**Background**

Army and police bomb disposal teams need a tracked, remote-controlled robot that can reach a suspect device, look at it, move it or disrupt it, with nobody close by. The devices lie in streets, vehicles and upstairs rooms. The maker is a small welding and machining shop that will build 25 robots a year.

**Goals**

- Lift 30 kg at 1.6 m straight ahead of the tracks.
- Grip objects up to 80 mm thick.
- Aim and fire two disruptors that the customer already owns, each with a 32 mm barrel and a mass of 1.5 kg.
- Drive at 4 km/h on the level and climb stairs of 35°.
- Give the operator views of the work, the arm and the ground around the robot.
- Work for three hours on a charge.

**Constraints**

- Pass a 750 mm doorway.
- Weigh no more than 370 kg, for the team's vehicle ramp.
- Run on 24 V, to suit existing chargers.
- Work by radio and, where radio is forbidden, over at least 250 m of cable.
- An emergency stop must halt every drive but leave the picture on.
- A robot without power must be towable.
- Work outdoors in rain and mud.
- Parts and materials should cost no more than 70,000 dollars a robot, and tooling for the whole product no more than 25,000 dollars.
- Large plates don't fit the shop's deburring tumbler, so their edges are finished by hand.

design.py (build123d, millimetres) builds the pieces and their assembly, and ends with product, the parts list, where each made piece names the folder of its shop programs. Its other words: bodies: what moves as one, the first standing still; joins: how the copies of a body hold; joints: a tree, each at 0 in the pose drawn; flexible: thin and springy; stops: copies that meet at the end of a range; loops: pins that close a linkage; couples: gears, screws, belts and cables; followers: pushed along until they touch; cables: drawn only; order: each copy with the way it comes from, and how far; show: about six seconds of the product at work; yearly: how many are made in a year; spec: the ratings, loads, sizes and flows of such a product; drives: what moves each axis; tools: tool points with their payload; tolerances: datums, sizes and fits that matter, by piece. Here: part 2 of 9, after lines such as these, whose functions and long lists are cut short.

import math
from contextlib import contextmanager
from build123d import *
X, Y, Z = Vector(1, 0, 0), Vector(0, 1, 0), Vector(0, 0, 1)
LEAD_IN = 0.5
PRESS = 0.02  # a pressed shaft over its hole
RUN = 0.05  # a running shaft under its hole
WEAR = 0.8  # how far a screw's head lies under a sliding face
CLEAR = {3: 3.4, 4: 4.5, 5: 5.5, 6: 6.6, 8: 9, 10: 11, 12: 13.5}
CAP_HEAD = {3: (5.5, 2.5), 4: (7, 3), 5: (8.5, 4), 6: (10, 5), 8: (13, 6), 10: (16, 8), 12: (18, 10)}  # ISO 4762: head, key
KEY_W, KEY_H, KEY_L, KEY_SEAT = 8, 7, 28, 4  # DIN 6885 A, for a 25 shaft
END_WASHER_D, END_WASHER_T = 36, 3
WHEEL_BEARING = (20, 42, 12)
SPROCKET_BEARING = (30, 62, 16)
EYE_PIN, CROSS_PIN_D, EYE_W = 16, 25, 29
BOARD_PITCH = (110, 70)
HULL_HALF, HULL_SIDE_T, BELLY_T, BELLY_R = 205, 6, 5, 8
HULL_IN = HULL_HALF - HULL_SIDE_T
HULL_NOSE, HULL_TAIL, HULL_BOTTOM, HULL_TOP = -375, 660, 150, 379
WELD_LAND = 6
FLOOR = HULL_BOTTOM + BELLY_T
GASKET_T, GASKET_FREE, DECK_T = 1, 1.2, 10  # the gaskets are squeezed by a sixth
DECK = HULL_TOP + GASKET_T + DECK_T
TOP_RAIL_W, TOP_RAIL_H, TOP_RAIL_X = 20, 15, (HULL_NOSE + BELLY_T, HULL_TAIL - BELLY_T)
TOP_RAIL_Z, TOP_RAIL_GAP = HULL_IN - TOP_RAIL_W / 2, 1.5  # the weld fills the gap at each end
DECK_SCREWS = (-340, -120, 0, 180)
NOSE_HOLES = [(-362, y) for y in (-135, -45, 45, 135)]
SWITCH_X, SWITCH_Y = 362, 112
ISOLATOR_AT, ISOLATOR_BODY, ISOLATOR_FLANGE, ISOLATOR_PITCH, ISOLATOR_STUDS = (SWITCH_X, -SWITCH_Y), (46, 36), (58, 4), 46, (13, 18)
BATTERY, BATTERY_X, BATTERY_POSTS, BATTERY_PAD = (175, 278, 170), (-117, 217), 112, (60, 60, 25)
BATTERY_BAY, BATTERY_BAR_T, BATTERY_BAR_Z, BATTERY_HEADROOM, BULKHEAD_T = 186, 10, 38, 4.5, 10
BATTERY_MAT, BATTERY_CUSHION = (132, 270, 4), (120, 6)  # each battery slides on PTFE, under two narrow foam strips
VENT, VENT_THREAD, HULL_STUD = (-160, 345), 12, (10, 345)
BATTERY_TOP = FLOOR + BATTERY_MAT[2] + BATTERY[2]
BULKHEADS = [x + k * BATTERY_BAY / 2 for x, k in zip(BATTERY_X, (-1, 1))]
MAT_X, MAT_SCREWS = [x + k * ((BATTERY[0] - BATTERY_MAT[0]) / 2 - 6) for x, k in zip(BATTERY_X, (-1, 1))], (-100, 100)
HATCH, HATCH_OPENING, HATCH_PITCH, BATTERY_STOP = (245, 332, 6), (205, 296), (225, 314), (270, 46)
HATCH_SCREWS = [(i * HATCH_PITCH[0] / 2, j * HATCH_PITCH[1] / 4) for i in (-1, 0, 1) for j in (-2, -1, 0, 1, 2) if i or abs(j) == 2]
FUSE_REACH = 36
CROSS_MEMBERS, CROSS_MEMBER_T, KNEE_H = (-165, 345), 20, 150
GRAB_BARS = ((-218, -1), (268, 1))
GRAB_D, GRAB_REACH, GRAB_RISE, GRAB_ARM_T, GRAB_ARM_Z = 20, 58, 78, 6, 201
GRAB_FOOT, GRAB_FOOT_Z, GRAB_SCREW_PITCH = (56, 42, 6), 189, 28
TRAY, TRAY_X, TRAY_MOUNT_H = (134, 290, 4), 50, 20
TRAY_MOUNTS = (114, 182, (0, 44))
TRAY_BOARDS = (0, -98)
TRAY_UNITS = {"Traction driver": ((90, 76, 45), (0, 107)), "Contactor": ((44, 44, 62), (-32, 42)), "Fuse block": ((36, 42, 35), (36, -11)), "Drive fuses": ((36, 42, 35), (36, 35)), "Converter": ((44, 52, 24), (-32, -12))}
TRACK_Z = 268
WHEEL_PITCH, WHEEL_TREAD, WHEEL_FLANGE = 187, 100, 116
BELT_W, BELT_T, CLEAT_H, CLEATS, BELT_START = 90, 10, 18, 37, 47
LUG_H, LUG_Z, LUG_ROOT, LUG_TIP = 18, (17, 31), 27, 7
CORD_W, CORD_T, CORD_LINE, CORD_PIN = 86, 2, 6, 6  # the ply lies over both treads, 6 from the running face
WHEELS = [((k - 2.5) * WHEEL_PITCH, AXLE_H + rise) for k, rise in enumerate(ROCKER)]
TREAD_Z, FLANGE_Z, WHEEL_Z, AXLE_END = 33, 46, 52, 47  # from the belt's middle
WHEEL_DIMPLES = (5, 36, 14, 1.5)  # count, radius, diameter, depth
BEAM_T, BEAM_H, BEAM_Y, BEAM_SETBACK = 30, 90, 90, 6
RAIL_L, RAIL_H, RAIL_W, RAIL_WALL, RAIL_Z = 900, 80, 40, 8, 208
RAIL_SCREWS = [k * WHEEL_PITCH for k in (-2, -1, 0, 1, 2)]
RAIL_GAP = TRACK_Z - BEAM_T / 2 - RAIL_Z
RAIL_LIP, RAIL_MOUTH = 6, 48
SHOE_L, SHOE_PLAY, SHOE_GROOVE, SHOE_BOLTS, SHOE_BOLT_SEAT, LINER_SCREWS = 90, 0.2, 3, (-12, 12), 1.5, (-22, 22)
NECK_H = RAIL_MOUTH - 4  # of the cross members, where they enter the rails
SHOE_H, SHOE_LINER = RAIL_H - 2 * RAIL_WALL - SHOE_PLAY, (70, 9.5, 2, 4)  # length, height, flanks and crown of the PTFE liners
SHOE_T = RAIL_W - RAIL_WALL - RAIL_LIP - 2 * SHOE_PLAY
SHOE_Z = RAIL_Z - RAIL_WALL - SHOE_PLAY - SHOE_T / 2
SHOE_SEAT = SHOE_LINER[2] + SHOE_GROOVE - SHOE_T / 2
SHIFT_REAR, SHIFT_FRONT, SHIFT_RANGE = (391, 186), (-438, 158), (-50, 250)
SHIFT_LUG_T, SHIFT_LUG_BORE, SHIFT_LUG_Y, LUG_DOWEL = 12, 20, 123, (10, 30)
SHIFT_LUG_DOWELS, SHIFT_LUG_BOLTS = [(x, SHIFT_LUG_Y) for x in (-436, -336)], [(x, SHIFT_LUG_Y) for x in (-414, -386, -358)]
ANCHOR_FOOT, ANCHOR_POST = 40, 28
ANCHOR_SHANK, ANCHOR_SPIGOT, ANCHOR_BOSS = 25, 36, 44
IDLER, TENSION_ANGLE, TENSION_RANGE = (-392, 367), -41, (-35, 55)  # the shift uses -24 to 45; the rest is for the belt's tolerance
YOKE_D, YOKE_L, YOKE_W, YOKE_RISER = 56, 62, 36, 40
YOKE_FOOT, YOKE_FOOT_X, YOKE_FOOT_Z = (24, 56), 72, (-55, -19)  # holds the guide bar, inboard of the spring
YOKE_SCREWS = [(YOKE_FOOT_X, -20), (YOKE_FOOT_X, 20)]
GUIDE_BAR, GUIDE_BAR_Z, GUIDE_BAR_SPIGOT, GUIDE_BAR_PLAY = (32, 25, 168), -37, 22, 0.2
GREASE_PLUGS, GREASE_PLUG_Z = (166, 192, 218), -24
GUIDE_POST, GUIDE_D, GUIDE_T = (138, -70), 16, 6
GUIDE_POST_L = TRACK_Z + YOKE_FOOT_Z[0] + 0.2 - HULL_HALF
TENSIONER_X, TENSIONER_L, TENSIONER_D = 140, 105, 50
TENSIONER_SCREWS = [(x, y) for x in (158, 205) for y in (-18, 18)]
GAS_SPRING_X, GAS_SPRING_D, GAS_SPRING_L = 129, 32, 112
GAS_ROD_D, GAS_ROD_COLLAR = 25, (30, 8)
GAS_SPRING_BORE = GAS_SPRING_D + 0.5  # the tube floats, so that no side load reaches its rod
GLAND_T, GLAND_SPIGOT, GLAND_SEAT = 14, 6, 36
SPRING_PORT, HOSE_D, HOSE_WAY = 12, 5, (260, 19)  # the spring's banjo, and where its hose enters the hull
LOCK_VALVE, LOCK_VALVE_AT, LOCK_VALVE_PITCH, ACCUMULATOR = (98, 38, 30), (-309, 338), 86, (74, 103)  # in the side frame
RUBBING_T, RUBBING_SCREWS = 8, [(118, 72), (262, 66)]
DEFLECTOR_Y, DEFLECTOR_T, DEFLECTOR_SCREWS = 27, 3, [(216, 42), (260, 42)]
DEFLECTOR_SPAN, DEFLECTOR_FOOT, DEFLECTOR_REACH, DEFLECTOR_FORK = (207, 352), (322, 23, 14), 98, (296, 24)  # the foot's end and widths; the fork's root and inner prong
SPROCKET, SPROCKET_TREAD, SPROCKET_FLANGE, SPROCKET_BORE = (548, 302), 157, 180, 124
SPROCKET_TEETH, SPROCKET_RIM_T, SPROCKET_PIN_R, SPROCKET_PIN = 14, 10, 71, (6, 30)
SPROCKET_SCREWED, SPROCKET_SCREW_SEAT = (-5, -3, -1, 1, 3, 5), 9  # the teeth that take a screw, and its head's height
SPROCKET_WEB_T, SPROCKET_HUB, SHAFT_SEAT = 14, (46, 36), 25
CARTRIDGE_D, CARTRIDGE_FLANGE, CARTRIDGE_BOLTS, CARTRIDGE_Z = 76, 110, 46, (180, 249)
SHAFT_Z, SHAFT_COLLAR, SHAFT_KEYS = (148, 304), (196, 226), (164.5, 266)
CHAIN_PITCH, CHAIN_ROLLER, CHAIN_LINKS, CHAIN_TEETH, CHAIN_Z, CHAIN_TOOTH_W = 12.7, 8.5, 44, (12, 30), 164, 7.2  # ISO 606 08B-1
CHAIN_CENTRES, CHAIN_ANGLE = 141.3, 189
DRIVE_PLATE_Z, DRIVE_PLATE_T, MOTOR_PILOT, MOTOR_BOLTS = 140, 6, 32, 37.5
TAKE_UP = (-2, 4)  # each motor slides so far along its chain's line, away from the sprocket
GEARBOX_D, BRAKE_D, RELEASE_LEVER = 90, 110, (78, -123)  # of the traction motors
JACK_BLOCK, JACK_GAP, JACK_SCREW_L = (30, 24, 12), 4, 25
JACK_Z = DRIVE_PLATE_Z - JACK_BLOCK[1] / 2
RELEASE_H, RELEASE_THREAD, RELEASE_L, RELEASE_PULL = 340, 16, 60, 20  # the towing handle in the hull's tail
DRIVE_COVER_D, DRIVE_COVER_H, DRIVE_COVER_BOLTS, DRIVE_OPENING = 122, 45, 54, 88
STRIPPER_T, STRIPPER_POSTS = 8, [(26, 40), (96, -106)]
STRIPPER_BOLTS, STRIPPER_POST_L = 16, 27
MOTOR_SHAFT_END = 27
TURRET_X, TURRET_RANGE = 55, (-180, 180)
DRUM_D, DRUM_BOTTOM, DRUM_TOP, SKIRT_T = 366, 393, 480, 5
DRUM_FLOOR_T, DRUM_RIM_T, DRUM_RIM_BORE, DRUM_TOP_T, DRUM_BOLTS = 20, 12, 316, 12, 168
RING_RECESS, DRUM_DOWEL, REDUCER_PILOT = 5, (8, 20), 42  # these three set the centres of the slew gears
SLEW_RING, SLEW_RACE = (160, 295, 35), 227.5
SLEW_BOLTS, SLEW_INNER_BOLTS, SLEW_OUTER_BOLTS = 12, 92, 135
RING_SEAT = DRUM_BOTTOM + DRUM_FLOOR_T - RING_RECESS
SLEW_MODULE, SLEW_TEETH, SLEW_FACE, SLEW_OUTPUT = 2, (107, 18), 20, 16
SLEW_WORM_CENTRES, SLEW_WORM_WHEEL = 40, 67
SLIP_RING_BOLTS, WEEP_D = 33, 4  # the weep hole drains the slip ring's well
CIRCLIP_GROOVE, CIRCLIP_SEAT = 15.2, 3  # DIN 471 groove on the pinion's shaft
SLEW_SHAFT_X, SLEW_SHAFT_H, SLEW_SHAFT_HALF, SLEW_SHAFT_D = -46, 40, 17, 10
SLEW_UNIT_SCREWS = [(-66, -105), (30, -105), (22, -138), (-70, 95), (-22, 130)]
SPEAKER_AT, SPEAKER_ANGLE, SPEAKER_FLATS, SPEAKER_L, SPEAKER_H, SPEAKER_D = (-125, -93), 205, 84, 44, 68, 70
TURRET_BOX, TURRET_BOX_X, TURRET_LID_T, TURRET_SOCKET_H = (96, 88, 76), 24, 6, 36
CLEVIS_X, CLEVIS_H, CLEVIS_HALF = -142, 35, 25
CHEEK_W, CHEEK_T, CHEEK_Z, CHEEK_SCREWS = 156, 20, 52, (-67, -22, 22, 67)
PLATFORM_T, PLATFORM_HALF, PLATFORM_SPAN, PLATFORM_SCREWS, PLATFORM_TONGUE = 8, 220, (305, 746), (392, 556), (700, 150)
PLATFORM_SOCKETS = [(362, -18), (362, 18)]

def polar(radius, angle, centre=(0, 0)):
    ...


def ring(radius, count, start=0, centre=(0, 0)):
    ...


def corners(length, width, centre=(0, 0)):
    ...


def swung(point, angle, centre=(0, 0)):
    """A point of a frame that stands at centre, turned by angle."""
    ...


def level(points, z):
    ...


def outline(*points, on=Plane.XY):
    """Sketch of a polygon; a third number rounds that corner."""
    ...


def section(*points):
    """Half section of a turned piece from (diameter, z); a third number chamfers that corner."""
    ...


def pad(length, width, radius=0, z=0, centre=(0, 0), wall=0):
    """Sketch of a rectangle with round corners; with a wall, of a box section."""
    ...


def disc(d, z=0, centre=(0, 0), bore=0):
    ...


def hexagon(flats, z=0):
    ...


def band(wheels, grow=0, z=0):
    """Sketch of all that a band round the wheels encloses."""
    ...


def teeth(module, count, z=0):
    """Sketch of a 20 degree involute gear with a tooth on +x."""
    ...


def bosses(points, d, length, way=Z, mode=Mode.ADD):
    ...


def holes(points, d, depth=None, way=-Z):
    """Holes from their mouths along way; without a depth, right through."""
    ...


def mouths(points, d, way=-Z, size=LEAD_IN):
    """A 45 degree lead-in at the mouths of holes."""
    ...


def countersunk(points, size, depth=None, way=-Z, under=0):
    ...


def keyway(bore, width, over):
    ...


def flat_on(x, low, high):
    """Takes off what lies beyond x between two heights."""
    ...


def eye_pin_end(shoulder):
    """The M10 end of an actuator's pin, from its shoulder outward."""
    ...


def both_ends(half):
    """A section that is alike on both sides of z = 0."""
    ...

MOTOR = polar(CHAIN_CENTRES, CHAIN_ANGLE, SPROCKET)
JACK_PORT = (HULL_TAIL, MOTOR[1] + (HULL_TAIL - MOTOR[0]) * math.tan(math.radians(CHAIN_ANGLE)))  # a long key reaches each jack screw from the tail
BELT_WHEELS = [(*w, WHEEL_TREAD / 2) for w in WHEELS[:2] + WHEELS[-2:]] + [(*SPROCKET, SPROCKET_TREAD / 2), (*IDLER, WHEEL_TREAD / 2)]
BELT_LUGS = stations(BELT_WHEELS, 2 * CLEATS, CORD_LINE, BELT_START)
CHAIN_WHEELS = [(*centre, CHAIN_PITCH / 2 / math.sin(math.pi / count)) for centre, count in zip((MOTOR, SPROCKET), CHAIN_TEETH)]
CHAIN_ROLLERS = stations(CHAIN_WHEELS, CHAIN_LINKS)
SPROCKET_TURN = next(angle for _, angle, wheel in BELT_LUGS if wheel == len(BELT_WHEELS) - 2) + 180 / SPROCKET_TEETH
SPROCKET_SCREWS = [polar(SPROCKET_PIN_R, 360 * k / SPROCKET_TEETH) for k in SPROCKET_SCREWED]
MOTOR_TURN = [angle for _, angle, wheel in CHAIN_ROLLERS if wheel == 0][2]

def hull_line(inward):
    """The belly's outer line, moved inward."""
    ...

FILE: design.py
def make_belly():
    outer, inner = hull_line(0), hull_line(BELLY_T)[::-1]
    with BuildPart() as belly:
        extrude(outline(outer[0], *[(*p, BELLY_R + BELLY_T) for p in outer[1:-1]], outer[-1], inner[0], *[(*p, BELLY_R) for p in inner[1:-1]], inner[-1]), HULL_IN, both=True)
        with BuildSketch(Plane.XZ.offset(-FLOOR)):
            with Locations((TRAY_X, 0)):
                RectangleRounded(*HATCH_OPENING, 6)
        extrude(amount=BELLY_T, mode=Mode.SUBTRACT)
        holes([(TRAY_X + x, FLOOR, z) for x, z in HATCH_SCREWS], 5, BELLY_T, -Y)
        holes([(x, FLOOR, z) for x in MAT_X for z in MAT_SCREWS], 4, BELLY_T, -Y)
        holes([(*JACK_PORT, s * JACK_Z) for s in (-1, 1)], VENT_THREAD, BELLY_T, -X)
        holes([(HULL_TAIL, RELEASE_H, 0)], RELEASE_THREAD, BELLY_T, -X)
    return belly.part


def make_bulkhead():
    top, sill = HULL_TOP - TOP_RAIL_H - FLOOR, BATTERY_TOP + BATTERY_HEADROOM - FLOOR
    half = [(HULL_IN - 8, 0), (HULL_IN, 8), (HULL_IN, top), (95, top, 5), (70, sill, 5)]
    with BuildPart() as bulkhead:
        extrude(outline(*half, *[(-p[0], *p[1:]) for p in half[::-1]]), BULKHEAD_T / 2, both=True)
        for x in (-90, 90):
            extrude(pad(140, 115, 25, centre=(x, 88)), BULKHEAD_T, both=True, mode=Mode.SUBTRACT)
        holes([(s * BATTERY_BAR_Z, sill, 0) for s in (-1, 1)], 5, 16, -Y)
    return bulkhead.part


def make_top_rail():
    feet = [x + k * GRAB_SCREW_PITCH / 2 for x, _ in GRAB_BARS for k in (-1, 1)]
    with BuildPart() as rail:
        extrude(pad(TOP_RAIL_X[1] - TOP_RAIL_X[0] - 2 * TOP_RAIL_GAP, TOP_RAIL_W, centre=(sum(TOP_RAIL_X) / 2, 0)), -TOP_RAIL_H)
        holes([(x, 0) for x in (*DECK_SCREWS, *PLATFORM_SCREWS, *feet)], 8)
    return rail.part


def make_end_rail():
    with BuildPart() as rail:
        extrude(pad(2 * (HULL_IN - TOP_RAIL_W) - 0.4, TOP_RAIL_W), -TOP_RAIL_H)
    return rail.part


def make_hatch():
    with BuildPart() as hatch:
        extrude(pad(*HATCH[:2], 8), -HATCH[2])
        countersunk(level(HATCH_SCREWS, -HATCH[2]), 5, way=Z)
        holes(corners(*TRAY_MOUNTS), 6)
    return hatch.part


def make_hatch_gasket():
    with BuildPart() as gasket:
        extrude(pad(*HATCH[:2], 8), GASKET_FREE)
        extrude(pad(*HATCH_OPENING, 6), GASKET_FREE, mode=Mode.SUBTRACT)
        holes(HATCH_SCREWS, CLEAR[5])
    return gasket.part


def make_battery_stop():
    length, height = BATTERY_STOP
    with BuildPart() as stop:
        extrude(outline((-length / 2, 0), (length / 2, 0), (length / 2, height, 10), (-length / 2, height, 10)), BULKHEAD_T / 2, both=True)
    return stop.part


def take_up_slot(centre, width):
    return band([(*polar(end, CHAIN_ANGLE, centre), width / 2) for end in TAKE_UP])


def make_drive_plate():
    """The motor's pilot drops in from above; pilot and screws then slide in slots along the chain."""
    front, bottom = BULKHEADS[-1] + BULKHEAD_T / 2 - MOTOR[0], FLOOR - MOTOR[1]
    pilot, entry = MOTOR_PILOT + 0.4, -sum(TAKE_UP) / 2
    slots = [take_up_slot((0, 0), pilot), pad(pilot, 60, centre=(entry, 30)), *[take_up_slot(p, CLEAR[6]) for p in ring(MOTOR_BOLTS, 4, 45)]]
    with BuildPart() as plate:
        extrude(outline((front + 8, bottom), (68, bottom), (68, 50, 10), (front, 50), (front, bottom + 8)), DRIVE_PLATE_T / 2, both=True)
        for slot in slots:
            extrude(slot, DRIVE_PLATE_T, both=True, mode=Mode.SUBTRACT)
        holes([(SHIFT_REAR[0] - MOTOR[0], SHIFT_REAR[1] - MOTOR[1])], ANCHOR_SPIGOT + 0.3)
    return plate.part


def make_jack_block():
    """Its screw pushes the gearbox along the slots, and then stands against the chain's pull."""
    with BuildPart() as block:
        extrude(pad(*JACK_BLOCK[:2]), JACK_BLOCK[2])
        holes([(0, 0)], 8)
    return block.part


def make_blanking_plug():
    with BuildPart() as stopper:
        revolve(section((0, -6), (VENT_THREAD, -6, 1), (VENT_THREAD, 0), (16, 0), (16, 3, 1), (0, 3)))
        extrude(hexagon(6, 3), -4, mode=Mode.SUBTRACT)
    return stopper.part


def make_anchor_boss():
    """Let into the hull side and the drive plate, so that the two take the shift anchor's moment in their planes; it is reamed after welding."""
    shoulder = DRIVE_PLATE_Z + DRIVE_PLATE_T
    with BuildPart() as boss:
        revolve(section((ANCHOR_SHANK, DRIVE_PLATE_Z, LEAD_IN), (ANCHOR_SPIGOT, DRIVE_PLATE_Z, LEAD_IN), (ANCHOR_SPIGOT, shoulder), (ANCHOR_BOSS, shoulder, LEAD_IN), (ANCHOR_BOSS, HULL_IN, LEAD_IN),
                        (ANCHOR_SPIGOT, HULL_IN), (ANCHOR_SPIGOT, HULL_HALF, LEAD_IN), (ANCHOR_SHANK, HULL_HALF, LEAD_IN)))
    return boss.part


def make_cross_member():
    shoulder, seat, neck, top = RAIL_Z - RAIL_W - 2, SHOE_Z + SHOE_SEAT, NECK_H / 2, HULL_BOTTOM - BEAM_Y
    half = [(70, 20, 10), (125, -neck, 10), (seat, -neck), (seat, neck), (shoulder, neck, 4.5), (shoulder, RAIL_H / 2 + 2, 4.5), (HULL_IN, RAIL_H / 2 + 2), (HULL_IN, top)]
    with BuildPart() as member:
        extrude(outline(*half, *[(-p[0], *p[1:]) for p in half[::-1]]), CROSS_MEMBER_T / 2, both=True)
        chamfer(member.edges().filter_by(Axis.Z).filter_by(lambda edge: abs(abs(edge.center().X) - seat) < 0.01), LEAD_IN)
        for s in (-1, 1):
            holes([(s * seat, y, 0) for y in SHOE_BOLTS], 10, 36, -s * X)
    return member.part


def make_floor_knee():
    """Stands over the front cross member's end and leads its load into the hull side; the drive plates do this for the rear one."""
    toe = BATTERY[1] / 2 + 3
    with BuildPart() as knee:
        extrude(outline((toe, 0), (HULL_IN - 8, 0), (HULL_IN, 8), (HULL_IN, KNEE_H), (HULL_IN - 14, KNEE_H, 5), (toe, 30, 20)), BULKHEAD_T / 2, both=True)
    return knee.part


def make_vent():
    with BuildPart() as vent:
        extrude(hexagon(17), 4)
        revolve(section((0, -10), (VENT_THREAD, -10, 1), (VENT_THREAD, 4), (15, 4), (15, 8, 1.5), (0, 8)))
        holes([(0, 0, -10)], 4, 16.5, Z)
        holes([(0, 0, 5.3)], 2, way=X)
    return vent.part


def deck_screws(*xs):
    return [(x, side * TOP_RAIL_Z) for x in xs for side in (-1, 1)]


def grab_screws():
    return deck_screws(*[x + k * GRAB_SCREW_PITCH / 2 for x, _ in GRAB_BARS for k in (-1, 1)])


def make_deck():
    with BuildPart() as deck:
        extrude(pad(HULL_TAIL - HULL_NOSE + 2 * WELD_LAND, 2 * HULL_HALF, 6, centre=((HULL_TAIL + HULL_NOSE) / 2, 0)), -DECK_T)
        countersunk(deck_screws(*DECK_SCREWS), 8)
        holes(deck_screws(*PLATFORM_SCREWS) + grab_screws(), CLEAR[8])
        holes(NOSE_HOLES, 10)
        holes(ring(SLEW_INNER_BOLTS, SLEW_BOLTS, 0, (TURRET_X, 0)), CLEAR[10])
        holes([(TURRET_X, 0)], 36)
        extrude(band([(*p, 18) for p in PLATFORM_SOCKETS]), -DECK_T, mode=Mode.SUBTRACT)
        holes(ring(SLIP_RING_BOLTS, 3, 0, (TURRET_X, 0)), 4)
        holes([(SWITCH_X, SWITCH_Y)], 30)
        holes([ISOLATOR_AT], ISOLATOR_BODY[0] + 4)
    return deck.part


def make_deck_gasket():
    middle = ((HULL_TAIL + HULL_NOSE) / 2, 0)
    with BuildPart() as gasket:
        extrude(pad(HULL_TAIL - HULL_NOSE, 2 * HULL_HALF, 3, centre=middle), GASKET_FREE)
        extrude(pad(HULL_TAIL - HULL_NOSE - 44, 2 * (HULL_IN - TOP_RAIL_W), 6, centre=middle), GASKET_FREE, mode=Mode.SUBTRACT)
        holes(deck_screws(*DECK_SCREWS, *PLATFORM_SCREWS) + grab_screws(), CLEAR[8])
    return gasket.part


def make_grab_foot():
    with BuildPart() as foot:
        extrude(pad(*GRAB_FOOT[:2], 4), GRAB_FOOT[2])
        holes([(-GRAB_SCREW_PITCH / 2, 0), (GRAB_SCREW_PITCH / 2, 0)], CLEAR[8])
    return foot.part


def make_grab_arm():
    eye = (GRAB_REACH, GRAB_RISE - GRAB_FOOT[2])
    with BuildPart() as arm:
        extrude(band([(-4, 6, 20), (*eye, 16)]), GRAB_ARM_T / 2, both=True)
        split(bisect_by=Plane.XZ, keep=Keep.BOTTOM)
        holes([eye], GRAB_D + 0.3)
    return arm.part


def make_grab_bar():
    with BuildPart() as bar:
        extrude(disc(GRAB_D), GRAB_ARM_Z + GRAB_ARM_T / 2, both=True)
    return bar.part


def make_battery():
    with BuildPart() as battery:
        extrude(pad(*BATTERY[:2], 8), BATTERY[2])
        chamfer(battery.edges().group_by(Axis.Z)[0], 6)
        bosses([(0, side * BATTERY_POSTS, BATTERY[2]) for side in (-1, 1)], 20, 20)
        strap = [(-1, 60), (10, 70), (10, 140), (-1, 150), (-1, 146), (8, 138), (8, 72), (-1, 64)]
        extrude(outline(*[(BATTERY[0] / 2 + x, z) for x, z in strap], on=Plane.XZ), 10, both=True)
    return battery.part


def make_battery_pad():
    with BuildPart() as cushion:
        extrude(pad(*BATTERY_PAD[:2], 6), BATTERY_PAD[2])
    return cushion.part


def make_battery_mat():
    with BuildPart() as mat:
        extrude(pad(*BATTERY_MAT[:2], 6), BATTERY_MAT[2])
        countersunk([(0, y, BATTERY_MAT[2]) for y in MAT_SCREWS], 4, under=WEAR)
    return mat.part


def make_battery_bar():
    with BuildPart() as bar:
        extrude(pad(BULKHEADS[1] - BULKHEADS[0] + 18, 24, 4, centre=(sum(BULKHEADS) / 2, 0)), BATTERY_BAR_T)
        holes([(x, 0) for x in BULKHEADS], CLEAR[5])
    return bar.part


def make_battery_cushion():
    """Takes up the batteries' tolerance under the bars; it is squeezed by a quarter."""
    with BuildPart() as cushion:
        extrude(pad(*BATTERY_CUSHION, 2), -BATTERY_HEADROOM / 0.75)
    return cushion.part


def make_terminal_fuse():
    with BuildPart() as fuse:
        extrude(disc(28), 20)
        extrude(pad(20, FUSE_REACH, 2, centre=(0, FUSE_REACH / 2)), 20)
        holes([(0, 0)], 20)
    return fuse.part


def unit_screws(name):
    (length, _, _), (x, y) = TRAY_UNITS[name]
    return [(x - length / 2 - 5, y), (x + length / 2 + 5, y)]


def make_electronics_tray():
    with BuildPart() as tray:
        extrude(pad(*TRAY[:2], 6), TRAY[2])
        holes(corners(*TRAY_MOUNTS), CLEAR[6])
        holes(corners(*BOARD_PITCH, TRAY_BOARDS), 3)
        holes([p for name in TRAY_UNITS for p in unit_screws(name)], 4)
    return tray.part

def make_tray_mount():
    with BuildPart() as mount:
        revolve(section((0, -HATCH[2]), (6, -HATCH[2]), (6, 0), (20, 0), (20, TRAY_MOUNT_H), (0, TRAY_MOUNT_H)))
        holes([(0, 0, TRAY_MOUNT_H)], 6, 8)
    return mount.part


def make_tray_unit(name):
    length, width, height = TRAY_UNITS[name][0]
    with BuildPart() as module:
        extrude(pad(length + 20, 20, 3), 3)
        extrude(pad(length, width, 3), height - 6)
        bosses(level(corners(length - 16, width - 16), height - 6), 10, 6)  # terminals
        holes([(-length / 2 - 5, 0), (length / 2 + 5, 0)], CLEAR[4])
    return module.part


# Track drive


def make_traction_motor_case():
    reach, z = RELEASE_LEVER
    with BuildPart() as motor:
        revolve(section((0, -136), (BRAKE_D, -136, 3), (BRAKE_D, -110), (170, -110, 6), (170, -56, 6), (GEARBOX_D, -56), (GEARBOX_D, 0, 1), (MOTOR_PILOT, 0), (MOTOR_PILOT, 5, LEAD_IN), (20.1, 5), (20.1, -40), (0, -40)))
        bosses([(5 - GEARBOX_D / 2, 0, -30)], 32, 40, -X)  # gear-change solenoid
        extrude(pad(reach, 16, 3, z - 6, (reach / 2, 0)), 12)  # the brake's release cam, with its cable stop
        holes(level(ring(MOTOR_BOLTS, 4, 45), 0), 6, 14)
    return motor.part


def make_brake_release_case():
    with BuildPart() as guide:
        extrude(hexagon(22), 6)
        revolve(section((0, -RELEASE_L), (14, -RELEASE_L, 1), (14, -10), (RELEASE_THREAD, -10), (RELEASE_THREAD, 0), (0, 0)))
        holes([(0, 0, 6)], 8.1, 18)
        holes([(0, 0, -12)], 11.1, RELEASE_PULL + 8)
    return guide.part


def make_brake_release_handle():
    """Held out against its spring, it keeps both traction brakes off for towing."""
    with BuildPart() as handle:
        revolve(section((0, -RELEASE_PULL - 20), (11, -RELEASE_PULL - 20), (11, -RELEASE_PULL - 12), (8, -RELEASE_PULL - 12), (8, 30), (0, 30)))
        extrude(pad(70, 16, 7, 28), 12)
    return handle.part


def make_traction_motor_shaft():
    with BuildPart() as shaft:
        revolve(section((0, -40), (20, -40), (20, 5.5), (26, 5.5), (26, 8), (20, 8), (20, MOTOR_SHAFT_END, LEAD_IN), (0, MOTOR_SHAFT_END)))
        extrude(pad(6, 6, z=10, centre=(9.5, 0)), 16)  # key
        holes([(0, 0, MOTOR_SHAFT_END)], 8, 18)
    return shaft.part


def chain_teeth(k, turn):
    """The toothed rim of a chain wheel whose keyway stands at turn."""
    radius, count = CHAIN_WHEELS[k][2], CHAIN_TEETH[k]
    seated = [angle for _, angle, wheel in CHAIN_ROLLERS if wheel == k]
    extrude(disc(2 * radius + 6), CHAIN_TOOTH_W / 2, both=True)
    gaps = [band([(*polar(radius, a), CHAIN_ROLLER / 2 + 0.1), (*polar(radius + 8, a), CHAIN_ROLLER / 2 + 2.6)]) for a in (seated[len(seated) // 2] - turn + 360 * n / count for n in range(count))]
    for gap in gaps:
        extrude(gap, CHAIN_TOOTH_W, both=True, mode=Mode.SUBTRACT)


def make_motor_chain_wheel():
    with BuildPart() as wheel:
        chain_teeth(0, MOTOR_TURN)
        bosses([(0, 0, CHAIN_TOOTH_W / 2)], 34, CHAIN_Z + CHAIN_TOOTH_W / 2 - DRIVE_PLATE_Z - 8, -Z)
        holes([(0, 0)], 20.02)
        keyway(20, 6, 2.8)
    return wheel.part


def make_shaft_chain_wheel():
    with BuildPart() as wheel:
        chain_teeth(1, SPROCKET_TURN)
        extrude(disc(40), CARTRIDGE_Z[0] - CHAIN_Z, both=True)
        holes([(0, 0)], SHAFT_SEAT)
        keyway(SHAFT_SEAT, KEY_W, 3.3)
    return wheel.part


def make_drive_chain():
    with BuildPart() as chain:
        extrude(band(CHAIN_WHEELS, 5.5), 7, both=True)
        extrude(band(CHAIN_WHEELS, -5.5), 7, both=True, mode=Mode.SUBTRACT)
        extrude(band(CHAIN_WHEELS, 6), 3.9, both=True, mode=Mode.SUBTRACT)
        bosses([(*p, -4) for p, _, _ in CHAIN_ROLLERS], CHAIN_ROLLER, 8)
    return chain.part


def make_bearing_cartridge():
    (inner, outer), seat = CARTRIDGE_Z, SPROCKET_BEARING[1] - PRESS / 2
    with BuildPart() as cartridge:
        revolve(section((seat, inner, LEAD_IN), (CARTRIDGE_D, inner, 1), (CARTRIDGE_D, HULL_HALF), (CARTRIDGE_FLANGE, HULL_HALF), (CARTRIDGE_FLANGE, HULL_HALF + 10, 1), (CARTRIDGE_D, HULL_HALF + 10), (CARTRIDGE_D, outer, 1),
                        (seat, outer, LEAD_IN), (seat, SHAFT_COLLAR[1]), (55, SHAFT_COLLAR[1]), (55, SHAFT_COLLAR[0]), (seat, SHAFT_COLLAR[0])))
        holes(ring(CARTRIDGE_BOLTS, 6), CLEAR[6])
    return cartridge.part


def make_shaft_seal():
    bore, outside, _ = SPROCKET_BEARING
    with BuildPart() as seal:
        revolve(section((bore, 2), (bore + 4, 2), (bore + 6, 5), (outside - 4, 5), (outside - 4, 0), (outside, 0), (outside, 7), (bore + 2, 7)))
    return seal.part


def make_sprocket_shaft():
    (start, end), journal, seat = SHAFT_Z, SPROCKET_BEARING[0] + PRESS / 2, SHAFT_SEAT - PRESS
    hub_in, hub_out = TRACK_Z - SPROCKET_HUB[1] / 2, TRACK_Z + SPROCKET_HUB[1] / 2 - 4
    with BuildPart() as shaft:
        revolve(section((0, start + 0.5), (seat, start + 0.5, LEAD_IN), (seat, CARTRIDGE_Z[0] + 0.5), (journal, CARTRIDGE_Z[0] + 0.5, LEAD_IN), (journal, SHAFT_COLLAR[0]), (36, SHAFT_COLLAR[0]), (36, SHAFT_COLLAR[1]), (journal, SHAFT_COLLAR[1]),
                        (journal, hub_in, LEAD_IN), (seat, hub_in), (seat, hub_out, LEAD_IN), (13, hub_out), (13, hub_out + 4), (16, hub_out + 4), (16, end + 6, 1.5), (0, end + 6)))
        with BuildSketch(*[Plane((SHAFT_SEAT / 2 - KEY_SEAT, 0, z), x_dir=Z, z_dir=X) for z in SHAFT_KEYS]):
            SlotOverall(KEY_L, KEY_W)
        extrude(amount=KEY_H, mode=Mode.SUBTRACT)
        holes([(0, 0, start + 0.5)], 8, 20, Z)
    return shaft.part


def make_sprocket_web():
    (hub, length), rim, pilot = SPROCKET_HUB, SPROCKET_TREAD - 1, SPROCKET_BORE - RUN
    with BuildPart() as web:
        revolve(section(*both_ends([(rim, SPROCKET_RIM_T / 2, LEAD_IN), (pilot, SPROCKET_RIM_T / 2), (pilot, SPROCKET_WEB_T / 2, LEAD_IN), (hub, SPROCKET_WEB_T / 2), (hub, length / 2, 1), (SHAFT_SEAT, length / 2, LEAD_IN)])))
        for k in range(6):
            extrude(outline((*polar(21, 60 * k + 30), 4.5), (*polar(62, 60 * k + 7), 4.5), (*polar(62, 60 * k + 53), 4.5)), SPROCKET_WEB_T, both=True, mode=Mode.SUBTRACT)
        holes(ring(SPROCKET_PIN_R, 2), SPROCKET_PIN[0])
        holes(SPROCKET_SCREWS, CLEAR[4])
        keyway(SHAFT_SEAT, KEY_W, 3.3)
    return web.part


def sprocket_ring(outer):
    """Its teeth drive the belt's lugs. Two dowels and six screws, put in from the hull's side, tie both rings to the web."""
    face, pitch = SPROCKET_RIM_T / 2, 360 / SPROCKET_TEETH
    with BuildPart() as rim:
        revolve(section((SPROCKET_BORE, face, LEAD_IN), (SPROCKET_TREAD, face, LEAD_IN), (SPROCKET_TREAD, FLANGE_Z), (SPROCKET_FLANGE, FLANGE_Z, 1), (SPROCKET_FLANGE, WHEEL_Z, 1.5), (SPROCKET_BORE, WHEEL_Z, 1.5)))
        gap = band([(SPROCKET_BORE / 2 - 6, 0, 7), (SPROCKET_TREAD / 2 + 4, 0, 13.5)])
        with BuildSketch(Plane.XY.offset(face)):
            with PolarLocations(0, SPROCKET_TEETH, pitch / 2):
                add(gap)
        extrude(amount=TREAD_Z - face, mode=Mode.SUBTRACT)
        holes(level(ring(SPROCKET_PIN_R, 2), face), SPROCKET_PIN[0], 12, Z)
        if outer:
            holes(level(SPROCKET_SCREWS, face), 4, 10, Z)
        else:
            holes(SPROCKET_SCREWS, CLEAR[4])
            holes(level(SPROCKET_SCREWS, WHEEL_Z), 7.5, WHEEL_Z - SPROCKET_SCREW_SEAT)
    return rim.part


def make_outer_sprocket_ring():
    return sprocket_ring(True)


def make_inner_sprocket_ring():
    return sprocket_ring(False)


def make_drive_cover():
    with BuildPart() as cover:
        revolve(section((0, 28), (44, 28), (78, -3), (DRIVE_OPENING - 0.4, -3, LEAD_IN), (DRIVE_OPENING - 0.4, 0), (DRIVE_COVER_D, 0), (DRIVE_COVER_D, 6, 1), (96, 6), (56, DRIVE_COVER_H), (0, DRIVE_COVER_H)))
        holes(ring(DRIVE_COVER_BOLTS, 4), CLEAR[5])
        holes(level(ring(STRIPPER_BOLTS, 4), DRIVE_COVER_H), 5, 13)
    return cover.part


def make_belt_stripper():
    upper, lower = STRIPPER_POSTS
    knee = (34, -42)
    with BuildPart() as stripper:
        extrude(band([(0, 0, 28), (*upper, 12)]), STRIPPER_T / 2, both=True)
        extrude(band([(0, 0, 27), (*knee, 16)]), STRIPPER_T / 2, both=True)
        extrude(band([(*knee, 15), (*lower, 12)]), STRIPPER_T / 2, both=True)
        holes(ring(STRIPPER_BOLTS, 4, 54), CLEAR[5])
        holes(STRIPPER_POSTS, 8)
    return stripper.part


def make_stripper_post():
    with BuildPart() as post:
        revolve(section((CLEAR[8], 0), (18, 0, LEAD_IN), (18, STRIPPER_POST_L, LEAD_IN), (CLEAR[8], STRIPPER_POST_L)))
    return post.part


# Running gear


def lug_corners(grow=0):
    tip = -CORD_LINE - LUG_H - grow
    return [(0, LUG_ROOT / 2 + grow), (tip, LUG_TIP / 2 + grow), (tip, -LUG_TIP / 2 - grow), (0, -LUG_ROOT / 2 - grow)]


def lugs(row):
    """Sketch of one row of drive lugs; the two rows are staggered"""
    lug = outline(*[(x, y, 4) if x else (x, y) for x, y in lug_corners()])
    with BuildSketch() as sketch:
        with Locations(*[Location(p, angle) for p, angle, _ in BELT_LUGS[row::2]]):
            add(lug)
    return sketch.sketch


def make_track_cord_ply():
    """A strip of rubber-dipped aramid belting, closed by a skived lap that cures with the belt."""
    with BuildPart() as ply:
        with BuildSketch():
            add(band(BELT_WHEELS, CORD_LINE + CORD_T / 2))
            add(band(BELT_WHEELS, CORD_LINE - CORD_T / 2), mode=Mode.SUBTRACT)
        extrude(amount=CORD_W / 2, both=True)
    return ply.part


def make_track_belt():
    """Moulded round its ply, which carries the pull and keeps the lugs' pitch; the cleats stiffen it between the treads. The mould holds the ply on a pin under each cleat."""
    ply = make_track_cord_ply()
    face = BELT_T - CORD_LINE
    cleat = outline((face - 4, -16), (face + CLEAT_H, -9, 6), (face + CLEAT_H, 9, 6), (face - 4, 16))
    with BuildPart() as belt:
        with BuildSketch():
            add(band(BELT_WHEELS, BELT_T))
            with Locations(*[Location(p, angle) for p, angle, _ in BELT_LUGS[::2]]):
                add(cleat)
            add(band(BELT_WHEELS), mode=Mode.SUBTRACT)
        extrude(amount=BELT_W / 2, both=True)
        for row, z in enumerate((LUG_Z[0], -LUG_Z[1])):
            with BuildSketch(Plane.XY.offset(z)):
                add(lugs(row))
            extrude(amount=LUG_Z[1] - LUG_Z[0])
        with Locations(*[Plane(p, z_dir=polar(-1, angle)).location for p, angle, _ in BELT_LUGS[::2]]):
            Cylinder(CORD_PIN / 2, BELT_T, align=(Align.CENTER, Align.CENTER, Align.MIN), mode=Mode.SUBTRACT)
        add(ply, mode=Mode.SUBTRACT)
    return belt.part


def make_wheel_beam():
    seat, width = WHEEL_BEARING[1] - PRESS / 2, WHEEL_BEARING[2]
    with BuildPart() as beam:
        extrude(band([(WHEELS[0][0] + BEAM_SETBACK, BEAM_Y, BEAM_H / 2), (WHEELS[-1][0] - BEAM_SETBACK, BEAM_Y, BEAM_H / 2)]), BEAM_T / 2, both=True)
        holes(WHEELS, seat - 5)
        for side in (-1, 1):
            holes(level(WHEELS, side * BEAM_T / 2), seat, width, -side * Z)
            mouths(level(WHEELS, side * BEAM_T / 2), seat, -side * Z)
            holes([(side * x, y, -BEAM_T / 2) for x, y in SHIFT_LUG_BOLTS], 8, 23, Z)
            for x, y in SHIFT_LUG_DOWELS:
                socket = Pos(side * x, y, -BEAM_T / 2) * section((0, 0), (LUG_DOWEL[0], 0), (LUG_DOWEL[0], 20), (0, 23))
                revolve(socket, Axis((side * x, y, 0), Z), mode=Mode.SUBTRACT)
        holes([(x, BEAM_Y, -BEAM_T / 2) for x in RAIL_SCREWS], 8, 23, Z)
    return beam.part


def make_wheel_disc():
    count, radius, dimple, depth = WHEEL_DIMPLES
    bore = WHEEL_BEARING[0] - 3 * PRESS
    with BuildPart() as wheel:
        revolve(section((bore, BEAM_T / 2, LEAD_IN), (27, BEAM_T / 2), (27, 23), (40, TREAD_Z), (WHEEL_TREAD, TREAD_Z, 1), (WHEEL_TREAD, FLANGE_Z), (WHEEL_FLANGE, FLANGE_Z, 1), (WHEEL_FLANGE, WHEEL_Z, 2),
                        (32, WHEEL_Z, 1), (32, AXLE_END), (bore, AXLE_END)))
        holes(level(ring(radius, count), WHEEL_Z), dimple, depth)
    return wheel.part


def make_wheel_axle():
    with BuildPart() as axle:
        revolve(section(*both_ends([(WHEEL_BEARING[0] + PRESS / 2, AXLE_END, 1), (0, AXLE_END)])))
        for side in (-1, 1):
            holes([(0, 0, side * AXLE_END)], 8, 20, -side * Z)
    return axle.part


def make_slide_rail():
    with BuildPart() as rail:
        extrude(pad(RAIL_L, RAIL_H), RAIL_W)
        extrude(pad(RAIL_L, RAIL_H - 2 * RAIL_WALL, z=RAIL_WALL), RAIL_W - RAIL_WALL - RAIL_LIP, mode=Mode.SUBTRACT)
        extrude(pad(RAIL_L, RAIL_MOUTH, z=RAIL_WALL), RAIL_W, mode=Mode.SUBTRACT)
        countersunk([(x, 0, RAIL_WALL) for x in RAIL_SCREWS], 8)
    return rail.part


def make_rail_spacer():
    with BuildPart() as spacer:
        revolve(section((CLEAR[8], 0), (40, 0, LEAD_IN), (40, RAIL_GAP, LEAD_IN), (CLEAR[8], RAIL_GAP)))
    return spacer.part


def make_slide_shoe():
    """Its groove sits on the cross member's milled end, where two screws, one above the other, hold the track's moment.
    A liner lies between the shoulders of each edge, which take its drag."""
    length, height, wall, crown = SHOE_LINER
    with BuildPart() as shoe:
        extrude(pad(SHOE_L, SHOE_H - 1.5, 2), SHOE_T / 2 - wall, both=True)
        extrude(pad(SHOE_L, SHOE_H - 2 * height - 1), SHOE_T / 2 - 1)
        extrude(pad(SHOE_L, NECK_H + 2 * RUN, z=SHOE_SEAT), -SHOE_GROOVE, mode=Mode.SUBTRACT)
        for s in (-1, 1):
            extrude(pad(length + 6 + SHOE_PLAY, 2 * crown, 3, centre=(0, s * SHOE_H / 2)), SHOE_T, both=True, mode=Mode.SUBTRACT)
            holes([(x, s * (SHOE_H / 2 - crown), 0) for x in LINER_SCREWS], 3, 8, -s * Y)
        holes([(0, y) for y in SHOE_BOLTS], CLEAR[10])
        holes([(0, y, SHOE_BOLT_SEAT) for y in SHOE_BOLTS], CAP_HEAD[10][0] + 1, SHOE_T, Z)
    return shoe.part


def make_shoe_liner():
    """Caps a shoe's edge and both flanks."""
    length, height, wall, crown = SHOE_LINER
    with BuildPart() as liner:
        extrude(pad(length, SHOE_T), height)
        extrude(pad(length, SHOE_T - 2 * wall, z=crown), height, mode=Mode.SUBTRACT)
        countersunk([(x, 0, 0) for x in LINER_SCREWS], 3, way=Z, under=WEAR)
    return liner.part


def make_shift_lug():
    """Two dowels take the actuator's thrust and its moment into the beam; the screws only hold the lug on. Its steep back clears the closed actuator's tube."""
    with BuildPart() as lug:
        extrude(band([(*p, 12) for p in SHIFT_LUG_DOWELS]), SHIFT_LUG_T / 2, both=True)
        extrude(band([(*SHIFT_LUG_DOWELS[0], 12), (*SHIFT_LUG_BOLTS[0], 12), (*SHIFT_FRONT, 17)]), SHIFT_LUG_T / 2, both=True)
        holes(SHIFT_LUG_DOWELS, LUG_DOWEL[0])
        holes(SHIFT_LUG_BOLTS, CLEAR[8])
        holes([SHIFT_FRONT], SHIFT_LUG_BORE)
    return lug.part


def make_shift_pin():
    back = -BEAM_T / 2 - SHIFT_LUG_T
    with BuildPart() as pin:
        revolve(section((0, back - 4), (24, back - 4, 1), (24, back), (SHIFT_LUG_BORE + 2 * PRESS, back), (SHIFT_LUG_BORE + 2 * PRESS, -EYE_W / 2 - 0.2, LEAD_IN), (EYE_PIN - RUN, -EYE_W / 2 - 0.2), *eye_pin_end(EYE_W / 2 + 0.2)))
    return pin.part


def make_shift_anchor():
    """Its shank fills the boss from end to end and bears the actuator's thrust; the end screw only keeps it in."""
    post, end, shank = TRACK_Z - EYE_W / 2 - 0.2 - HULL_HALF, DRIVE_PLATE_Z + 0.5 - HULL_HALF, ANCHOR_SHANK - 0.03
    with BuildPart() as anchor:
        revolve(section((0, end), (shank, end, 1), (shank, 0), (ANCHOR_FOOT, 0, LEAD_IN), (ANCHOR_FOOT, 8), (ANCHOR_POST, 20), (ANCHOR_POST, post, LEAD_IN), (EYE_PIN - RUN, post), *eye_pin_end(post + EYE_W + 0.4)))
        holes([(0, 0, end)], 8, 20, Z)
    return anchor.part


def make_idler_yoke():
    seat, width = WHEEL_BEARING[1] - PRESS / 2, WHEEL_BEARING[2]
    with BuildPart() as yoke:
        with BuildSketch() as shape:
            Circle(YOKE_D / 2)
            with Locations((YOKE_L / 2, 0)):
                RectangleRounded(YOKE_L, YOKE_W, 3)
            fillet(shape.vertices().filter_by(lambda v: 15 < v.X < 25), 10)
        extrude(amount=BEAM_T / 2, both=True)
        extrude(outline((YOKE_RISER, -YOKE_W / 2), (YOKE_L, -YOKE_W / 2, 3), (YOKE_L, YOKE_W / 2, 3), (YOKE_RISER, YOKE_W / 2)), YOKE_FOOT_Z[1])
        web = [(YOKE_RISER, YOKE_W / 2), (YOKE_FOOT_X - YOKE_FOOT[0] / 2, YOKE_FOOT[1] / 2, 6), (YOKE_FOOT_X + YOKE_FOOT[0] / 2, YOKE_FOOT[1] / 2, 3)]
        extrude(outline(*web, *[(p[0], -p[1], *p[2:]) for p in web[::-1]], on=Plane.XY.offset(-LUG_Z[1])), LUG_Z[1] + YOKE_FOOT_Z[1])
        extrude(pad(*YOKE_FOOT, 3, YOKE_FOOT_Z[0], (YOKE_FOOT_X, 0)), YOKE_FOOT_Z[1] - YOKE_FOOT_Z[0])
        holes([(0, 0, GUIDE_BAR_Z)], GUIDE_BAR_SPIGOT, way=X)
        mouths([(YOKE_FOOT_X + YOKE_FOOT[0] / 2, 0, GUIDE_BAR_Z)], GUIDE_BAR_SPIGOT, -X)
        holes([(0, 0)], seat - 5)
        for side in (-1, 1):
            holes([(0, 0, side * BEAM_T / 2)], seat, width, -side * Z)
            mouths([(0, 0, side * BEAM_T / 2)], seat, -side * Z)
        holes(level(YOKE_SCREWS, YOKE_FOOT_Z[0]), 5, 17, Z)
        holes([(YOKE_L, 0, 0)], 10, 22, -X)
    return yoke.part


def make_idler_guide_bar():
    """Takes the idler's side load and blows into the tensioner's body, so that the gas spring only pushes."""
    (width, height, length), spigot = GUIDE_BAR, GUIDE_BAR_SPIGOT + 2 * PRESS
    with BuildPart() as bar:
        extrude(disc(spigot), YOKE_FOOT[0])
        extrude(pad(width, height, z=YOKE_FOOT[0]), length - YOKE_FOOT[0])
    return bar.part


def make_idler_guide_plate():
    """Steadies the yoke against twist, and ends its stroke."""
    (x, y), (back, forth) = GUIDE_POST, TENSION_RANGE
    with BuildPart() as plate:
        extrude(outline((56, 28, 5), (84, 28, 3), (84, -28, 3), (192, -40, 5), (192, -86, 10), (146, -102, 12), (62, -88, 12), (34, -30, 8)), GUIDE_T / 2, both=True)
        extrude(band([(x - forth + 0.15, y, GUIDE_D / 2 + 0.15), (x - back - 0.15, y, GUIDE_D / 2 + 0.15)]), GUIDE_T, both=True, mode=Mode.SUBTRACT)
        for side in (-1, 1):  # sunk in both faces, to serve either track
            countersunk(level(YOKE_SCREWS, side * GUIDE_T / 2), 5, way=-side * Z)
    return plate.part


def make_guide_post():
    shoulder = GUIDE_POST_L - GUIDE_T - 0.4
    with BuildPart() as post:
        revolve(section((CLEAR[8], 0), (END_WASHER_D, 0), (END_WASHER_D, shoulder, LEAD_IN), (GUIDE_D, shoulder), (GUIDE_D, GUIDE_POST_L, LEAD_IN), (CLEAR[8], GUIDE_POST_L)))
    return post.part


def make_tensioner_body(broached=True):
    foot = TRACK_Z - HULL_HALF
    with BuildPart() as body:
        with BuildSketch():
            Circle(TENSIONER_D / 2)
            with Locations((-foot / 2, 0)):
                Rectangle(foot, TENSIONER_D)
        extrude(amount=TENSIONER_L)
        holes([(0, 0, 0)], GAS_SPRING_BORE, GAS_SPRING_X + GAS_SPRING_L - TENSIONER_X, Z)
        holes([(0, 0, 0)], GLAND_SEAT, GLAND_SPIGOT + 0.5, Z)
        mouths([(0, 0, 0)], GLAND_SEAT, Z)
        holes([(0, 0)], 14)  # for the spring's banjo
        if broached:
            extrude(pad(GUIDE_BAR[0] + GUIDE_BAR_PLAY, GUIDE_BAR[1] + GUIDE_BAR_PLAY, centre=(GUIDE_BAR_Z, 0)), TENSIONER_L, mode=Mode.SUBTRACT)
        else:
            holes([(GUIDE_BAR_Z, 0)], GUIDE_BAR[1])
        holes([(GREASE_PLUG_Z, 0, x - TENSIONER_X) for x in GREASE_PLUGS], 5, way=Y)
        holes([(-foot, y, x - TENSIONER_X) for x, y in TENSIONER_SCREWS], 8, 18, X)
    return body.part


def make_tensioner_gland():
    seat, lip = GLAND_SEAT + 4 * PRESS, TENSIONER_X - GAS_SPRING_X
    with BuildPart() as gland:
        revolve(section((GAS_SPRING_BORE, -GLAND_SPIGOT), (seat, -GLAND_SPIGOT, LEAD_IN), (seat, 0), (56, 0, LEAD_IN), (56, GLAND_T, 2), (GAS_ROD_D + 1, GLAND_T, LEAD_IN), (GAS_ROD_D + 1, lip), (GAS_SPRING_BORE, lip)))
        extrude(pad(20, 60, centre=(YOKE_FOOT_Z[1] + 0.5 - 10, 0)), GLAND_T, mode=Mode.SUBTRACT)  # lets the yoke's foot pass
    return gland.part


def make_gas_spring_tube():
    with BuildPart() as tube:
        extrude(disc(GAS_SPRING_D - 0.1), -GAS_SPRING_L)
        bosses([(0, 0, -GAS_SPRING_L)], 10, SPRING_PORT, -Z)
        holes([(0, 0, 0)], GAS_ROD_D + 0.1, GAS_SPRING_L - 6)
    return tube.part


def make_gas_spring_rod():
    length, width = GAS_SPRING_X + GAS_SPRING_L - 6 - YOKE_L - TENSION_RANGE[1], GAS_ROD_COLLAR[1]
    with BuildPart() as rod:
        revolve(section((0, -length), (GAS_ROD_D, -length), (GAS_ROD_D, -width, LEAD_IN), (10, -width), (10, 15, 1), (0, 15)))
    return rod.part


def make_rod_collar():
    """Spreads the spring's push over the yoke."""
    d, width = GAS_ROD_COLLAR
    with BuildPart() as collar:
        revolve(section((CLEAR[10], 0), (d, 0, LEAD_IN), (d, width, LEAD_IN), (CLEAR[10], width)))
    return collar.part


def make_track_lock_valve():
    """Lies in the oil line between a tensioner's ram and its gas. Shut, it holds the idler rigid; a blow opens its relief."""
    (length, width, height), (d, reach) = LOCK_VALVE, ACCUMULATOR
    with BuildPart() as valve:
        extrude(disc(d, height + 8), reach - 8)
        fillet(valve.edges().filter_by(GeomType.CIRCLE), 24)
        bosses([(0, 0, height)], 24, 10)
        extrude(pad(length, width, 18), height)
        bosses([(0, 0, height / 2)], 26, width / 2 + 26, -Y)  # coil
        holes(ring(LOCK_VALVE_PITCH / 2, 2), CLEAR[5])
    return valve.part


def make_rubbing_plate():
    with BuildPart() as plate:
        extrude(outline((52, 30, 3), (62, 58, 4), (122, 108, 8), (274, 84, 8), (324, 26, 4), (272, -22, 4), (248, -10, 3), (248, 30, 2)), RUBBING_T / 2, both=True)
        holes(RUBBING_SCREWS, CLEAR[6])
        holes(DEFLECTOR_SCREWS, CLEAR[5] + 0.5)
        holes([HOSE_WAY], VENT_THREAD + 1)
    return plate.part


def make_rubbing_strip():
    with BuildPart() as strip:
        extrude(outline((70, 54, 3), (124, 104, 10), (272, 82, 8), (284, 54, 6)), RUBBING_T / 2, both=True)
        extrude(band([(150, 80, 4), (240, 70, 4)]), RUBBING_T, both=True, mode=Mode.SUBTRACT)
        holes(RUBBING_SCREWS, CLEAR[6])
    return strip.part


def deflector(side):
    """A pointed plate whose fork straddles the shift actuator."""
    t, reach, rod = DEFLECTOR_T, DEFLECTOR_REACH, TRACK_Z - HULL_HALF - RUBBING_T
    (start, end), (heel, wide, narrow), (root, prong) = DEFLECTOR_SPAN, DEFLECTOR_FOOT, DEFLECTOR_FORK
    with BuildPart() as sheet:
        extrude(outline((wide, 0), (wide, t), (t, t, t), (t, reach), (0, reach), (0, 0, 2 * t), on=Plane.YZ.offset(start)), end - start)
        slope = [(start, narrow), (heel, reach), (start, reach)]
        fork = [(end, reach - 6), (end, 0), (heel, 0), (heel, prong), (root, prong, 8), (root, rod + 21, 8), (heel + 6, rod + 29, 8)]
        for points in (slope, fork):
            extrude(outline(*points, on=Plane.XZ), 30, both=True, mode=Mode.SUBTRACT)
        extrude(outline((DEFLECTOR_SCREWS[1][0] + 10, wide), (heel, narrow), (heel, wide)), t, mode=Mode.SUBTRACT)
        holes([(x, y - DEFLECTOR_Y) for x, y in DEFLECTOR_SCREWS], CLEAR[5])
        if side < 0:
            mirror(about=Plane.XY, mode=Mode.REPLACE)
    return sheet.part


def make_left_deflector():
    return deflector(1)


def make_right_deflector():
    return deflector(-1)


# Turret
SLEW_CENTRES = SLEW_MODULE * sum(SLEW_TEETH) / 2
SLEW_PINION_ANGLE = 360 - math.degrees(math.acos((SLEW_SHAFT_X + SLEW_WORM_CENTRES) / SLEW_CENTRES))
SLEW_PINION = polar(SLEW_CENTRES, SLEW_PINION_ANGLE)
DRUM_SCREWS, DRUM_DOWELS = ring(DRUM_BOLTS, 10, 270), ring(DRUM_BOLTS, 2)
CHEEK_BOLTS = [(x, s * (CHEEK_Z + CHEEK_T / 2)) for x in CHEEK_SCREWS for s in (-1, 1)]

CLEVIS_BOLTS = [(CLEVIS_X + x, 0) for x in (4, 34)]
TURRET_BOX_SCREWS = corners(TURRET_BOX[0] - 10, 60, (TURRET_BOX_X, 0))
SPEAKER_SCREWS = [swung((x, 0), SPEAKER_ANGLE, SPEAKER_AT) for x in (-14, 14)]


def make_ring_pedestal():
    height, pilot = RING_SEAT - DECK, SLEW_RING[0] - RUN
    with BuildPart() as pedestal:
        revolve(section((150, 0, LEAD_IN), (210, 0, LEAD_IN), (210, height, LEAD_IN), (pilot, height), (pilot, height + 4, 1), (150, height + 4, LEAD_IN)))
        holes(ring(SLEW_INNER_BOLTS, SLEW_BOLTS), CLEAR[10])
        holes([(0, 0, WEEP_D / 2 + 1)], WEEP_D, SLEW_OUTER_BOLTS, Vector(polar(1, 180 / SLEW_BOLTS)))
    return pedestal.part


def make_slewing_ring_inner_ring():
    (bore, _, width), race = SLEW_RING, SLEW_RACE
    with BuildPart() as inner:
        revolve(section((bore, 0, 1.5), (race - 0.5, 0), (race - 0.5, width / 2 - 10), (race, width / 2 - 10), (race + 20, width / 2), (race, width / 2 + 10), (race - 0.5, width / 2 + 10), (race - 0.5, width), (bore, width, 1.5)))
        holes(ring(SLEW_INNER_BOLTS, SLEW_BOLTS), 10)
    return inner.part


def make_slewing_ring_outer_ring():
    (_, outside, width), race = SLEW_RING, SLEW_RACE + 0.5
    with BuildPart() as outer:
        revolve(section((race, 0), (outside, 0, 1.5), (outside, width, 1.5), (race, width), (race, width / 2 + 10), (race + 20, width / 2), (race, width / 2 - 10)))
        holes(ring(SLEW_OUTER_BOLTS, SLEW_BOLTS), CLEAR[10])
        holes(level(ring(SLEW_OUTER_BOLTS, SLEW_BOLTS), width), 17.5, 10)
    return outer.part


def make_slip_ring_stator():
    with BuildPart() as stator:
        revolve(section((0, 0), (78, 0), (78, 4), (54, 4), (54, 66), (26.1, 66), (26.1, 56), (40.1, 56), (40.1, 10), (0, 10)))
        holes(ring(SLIP_RING_BOLTS, 3), CLEAR[4])
    return stator.part


def make_slip_ring_rotor():
    with BuildPart() as rotor:
        extrude(disc(26, 10), 80)
        extrude(disc(40, 10), 45.9)
        flat_on(10, 70, 90)
    return rotor.part


def make_slew_gear():
    with BuildPart() as gear:
        extrude(teeth(SLEW_MODULE, SLEW_TEETH[0], 2), SLEW_FACE)
        revolve(section((0, -4), (SLEW_RING[0] - RUN, -4, 1), (SLEW_RING[0] - RUN, 0), (208, 0), (208, 2), (0, 2)))
        holes([(0, 0)], 150)
        countersunk(level(ring(SLEW_INNER_BOLTS, SLEW_BOLTS // 2), SLEW_FACE + 2), 10)
    return gear.part


def make_slew_pinion():
    with BuildPart() as pinion:
        extrude(teeth(SLEW_MODULE, SLEW_TEETH[1]), SLEW_FACE + 1)
        holes([(0, 0)], SLEW_OUTPUT)
        holes([(0, 0, 0)], SLEW_OUTPUT + 10, CIRCLIP_SEAT, Z)
        mouths([(0, 0, SLEW_FACE + 1)], SLEW_OUTPUT)
        keyway(SLEW_OUTPUT, 5, 2.3)
    return pinion.part


def make_circlip():
    lugs = [polar(CIRCLIP_GROOVE / 2 + 1.9, s * 18) for s in (-1, 1)]
    with BuildPart() as circlip:
        bosses([(-0.5, 0, 0)], CIRCLIP_GROOVE + 3.4, 1)
        bosses(level(lugs, 0), 3.6, 1)
        holes([(0, 0)], CIRCLIP_GROOVE)
        holes(lugs, 1.7)
        extrude(pad(CIRCLIP_GROOVE, 3, centre=(CIRCLIP_GROOVE / 2, 0)), 1, mode=Mode.SUBTRACT)
    return circlip.part


def make_drum_floor():
    with BuildPart() as floor:
        extrude(disc(DRUM_D - 2 * SKIRT_T - 0.4, bore=244), DRUM_FLOOR_T)
        holes([(0, 0, DRUM_FLOOR_T)], SLEW_RING[1] + RUN, RING_RECESS)
        holes(ring(SLEW_OUTER_BOLTS, SLEW_BOLTS), 10)
    return floor.part


def make_drum_skirt():
    with BuildPart() as skirt:
        extrude(disc(DRUM_D, bore=DRUM_D - 2 * SKIRT_T), DRUM_TOP - DRUM_TOP_T - DRUM_BOTTOM)
    return skirt.part


def make_drum_rim():
    with BuildPart() as rim:
        extrude(disc(DRUM_D - 2 * SKIRT_T - 0.4, bore=DRUM_RIM_BORE), DRUM_RIM_T)
        holes(DRUM_SCREWS, 6)
        holes(DRUM_DOWELS, DRUM_DOWEL[0])
    return rim.part


def make_drum_top():
    with BuildPart() as top:
        extrude(disc(DRUM_D), -DRUM_TOP_T)
        with BuildSketch():  # drives the slip ring by its flat, with play all round
            Circle(14)
            with Locations((20.7, 0)):
                Rectangle(20, 30, mode=Mode.SUBTRACT)
        extrude(amount=-DRUM_TOP_T, mode=Mode.SUBTRACT)
        holes(DRUM_SCREWS, CLEAR[6])
        holes(DRUM_DOWELS, DRUM_DOWEL[0])
        holes([SLEW_PINION], REDUCER_PILOT)
        for points, size in ((CHEEK_BOLTS, 8), (CLEVIS_BOLTS, 10), (SLEW_UNIT_SCREWS, 6), (TURRET_BOX_SCREWS + SPEAKER_SCREWS, 5)):
            countersunk(level(points, -DRUM_TOP_T), size, way=Z)
    return top.part
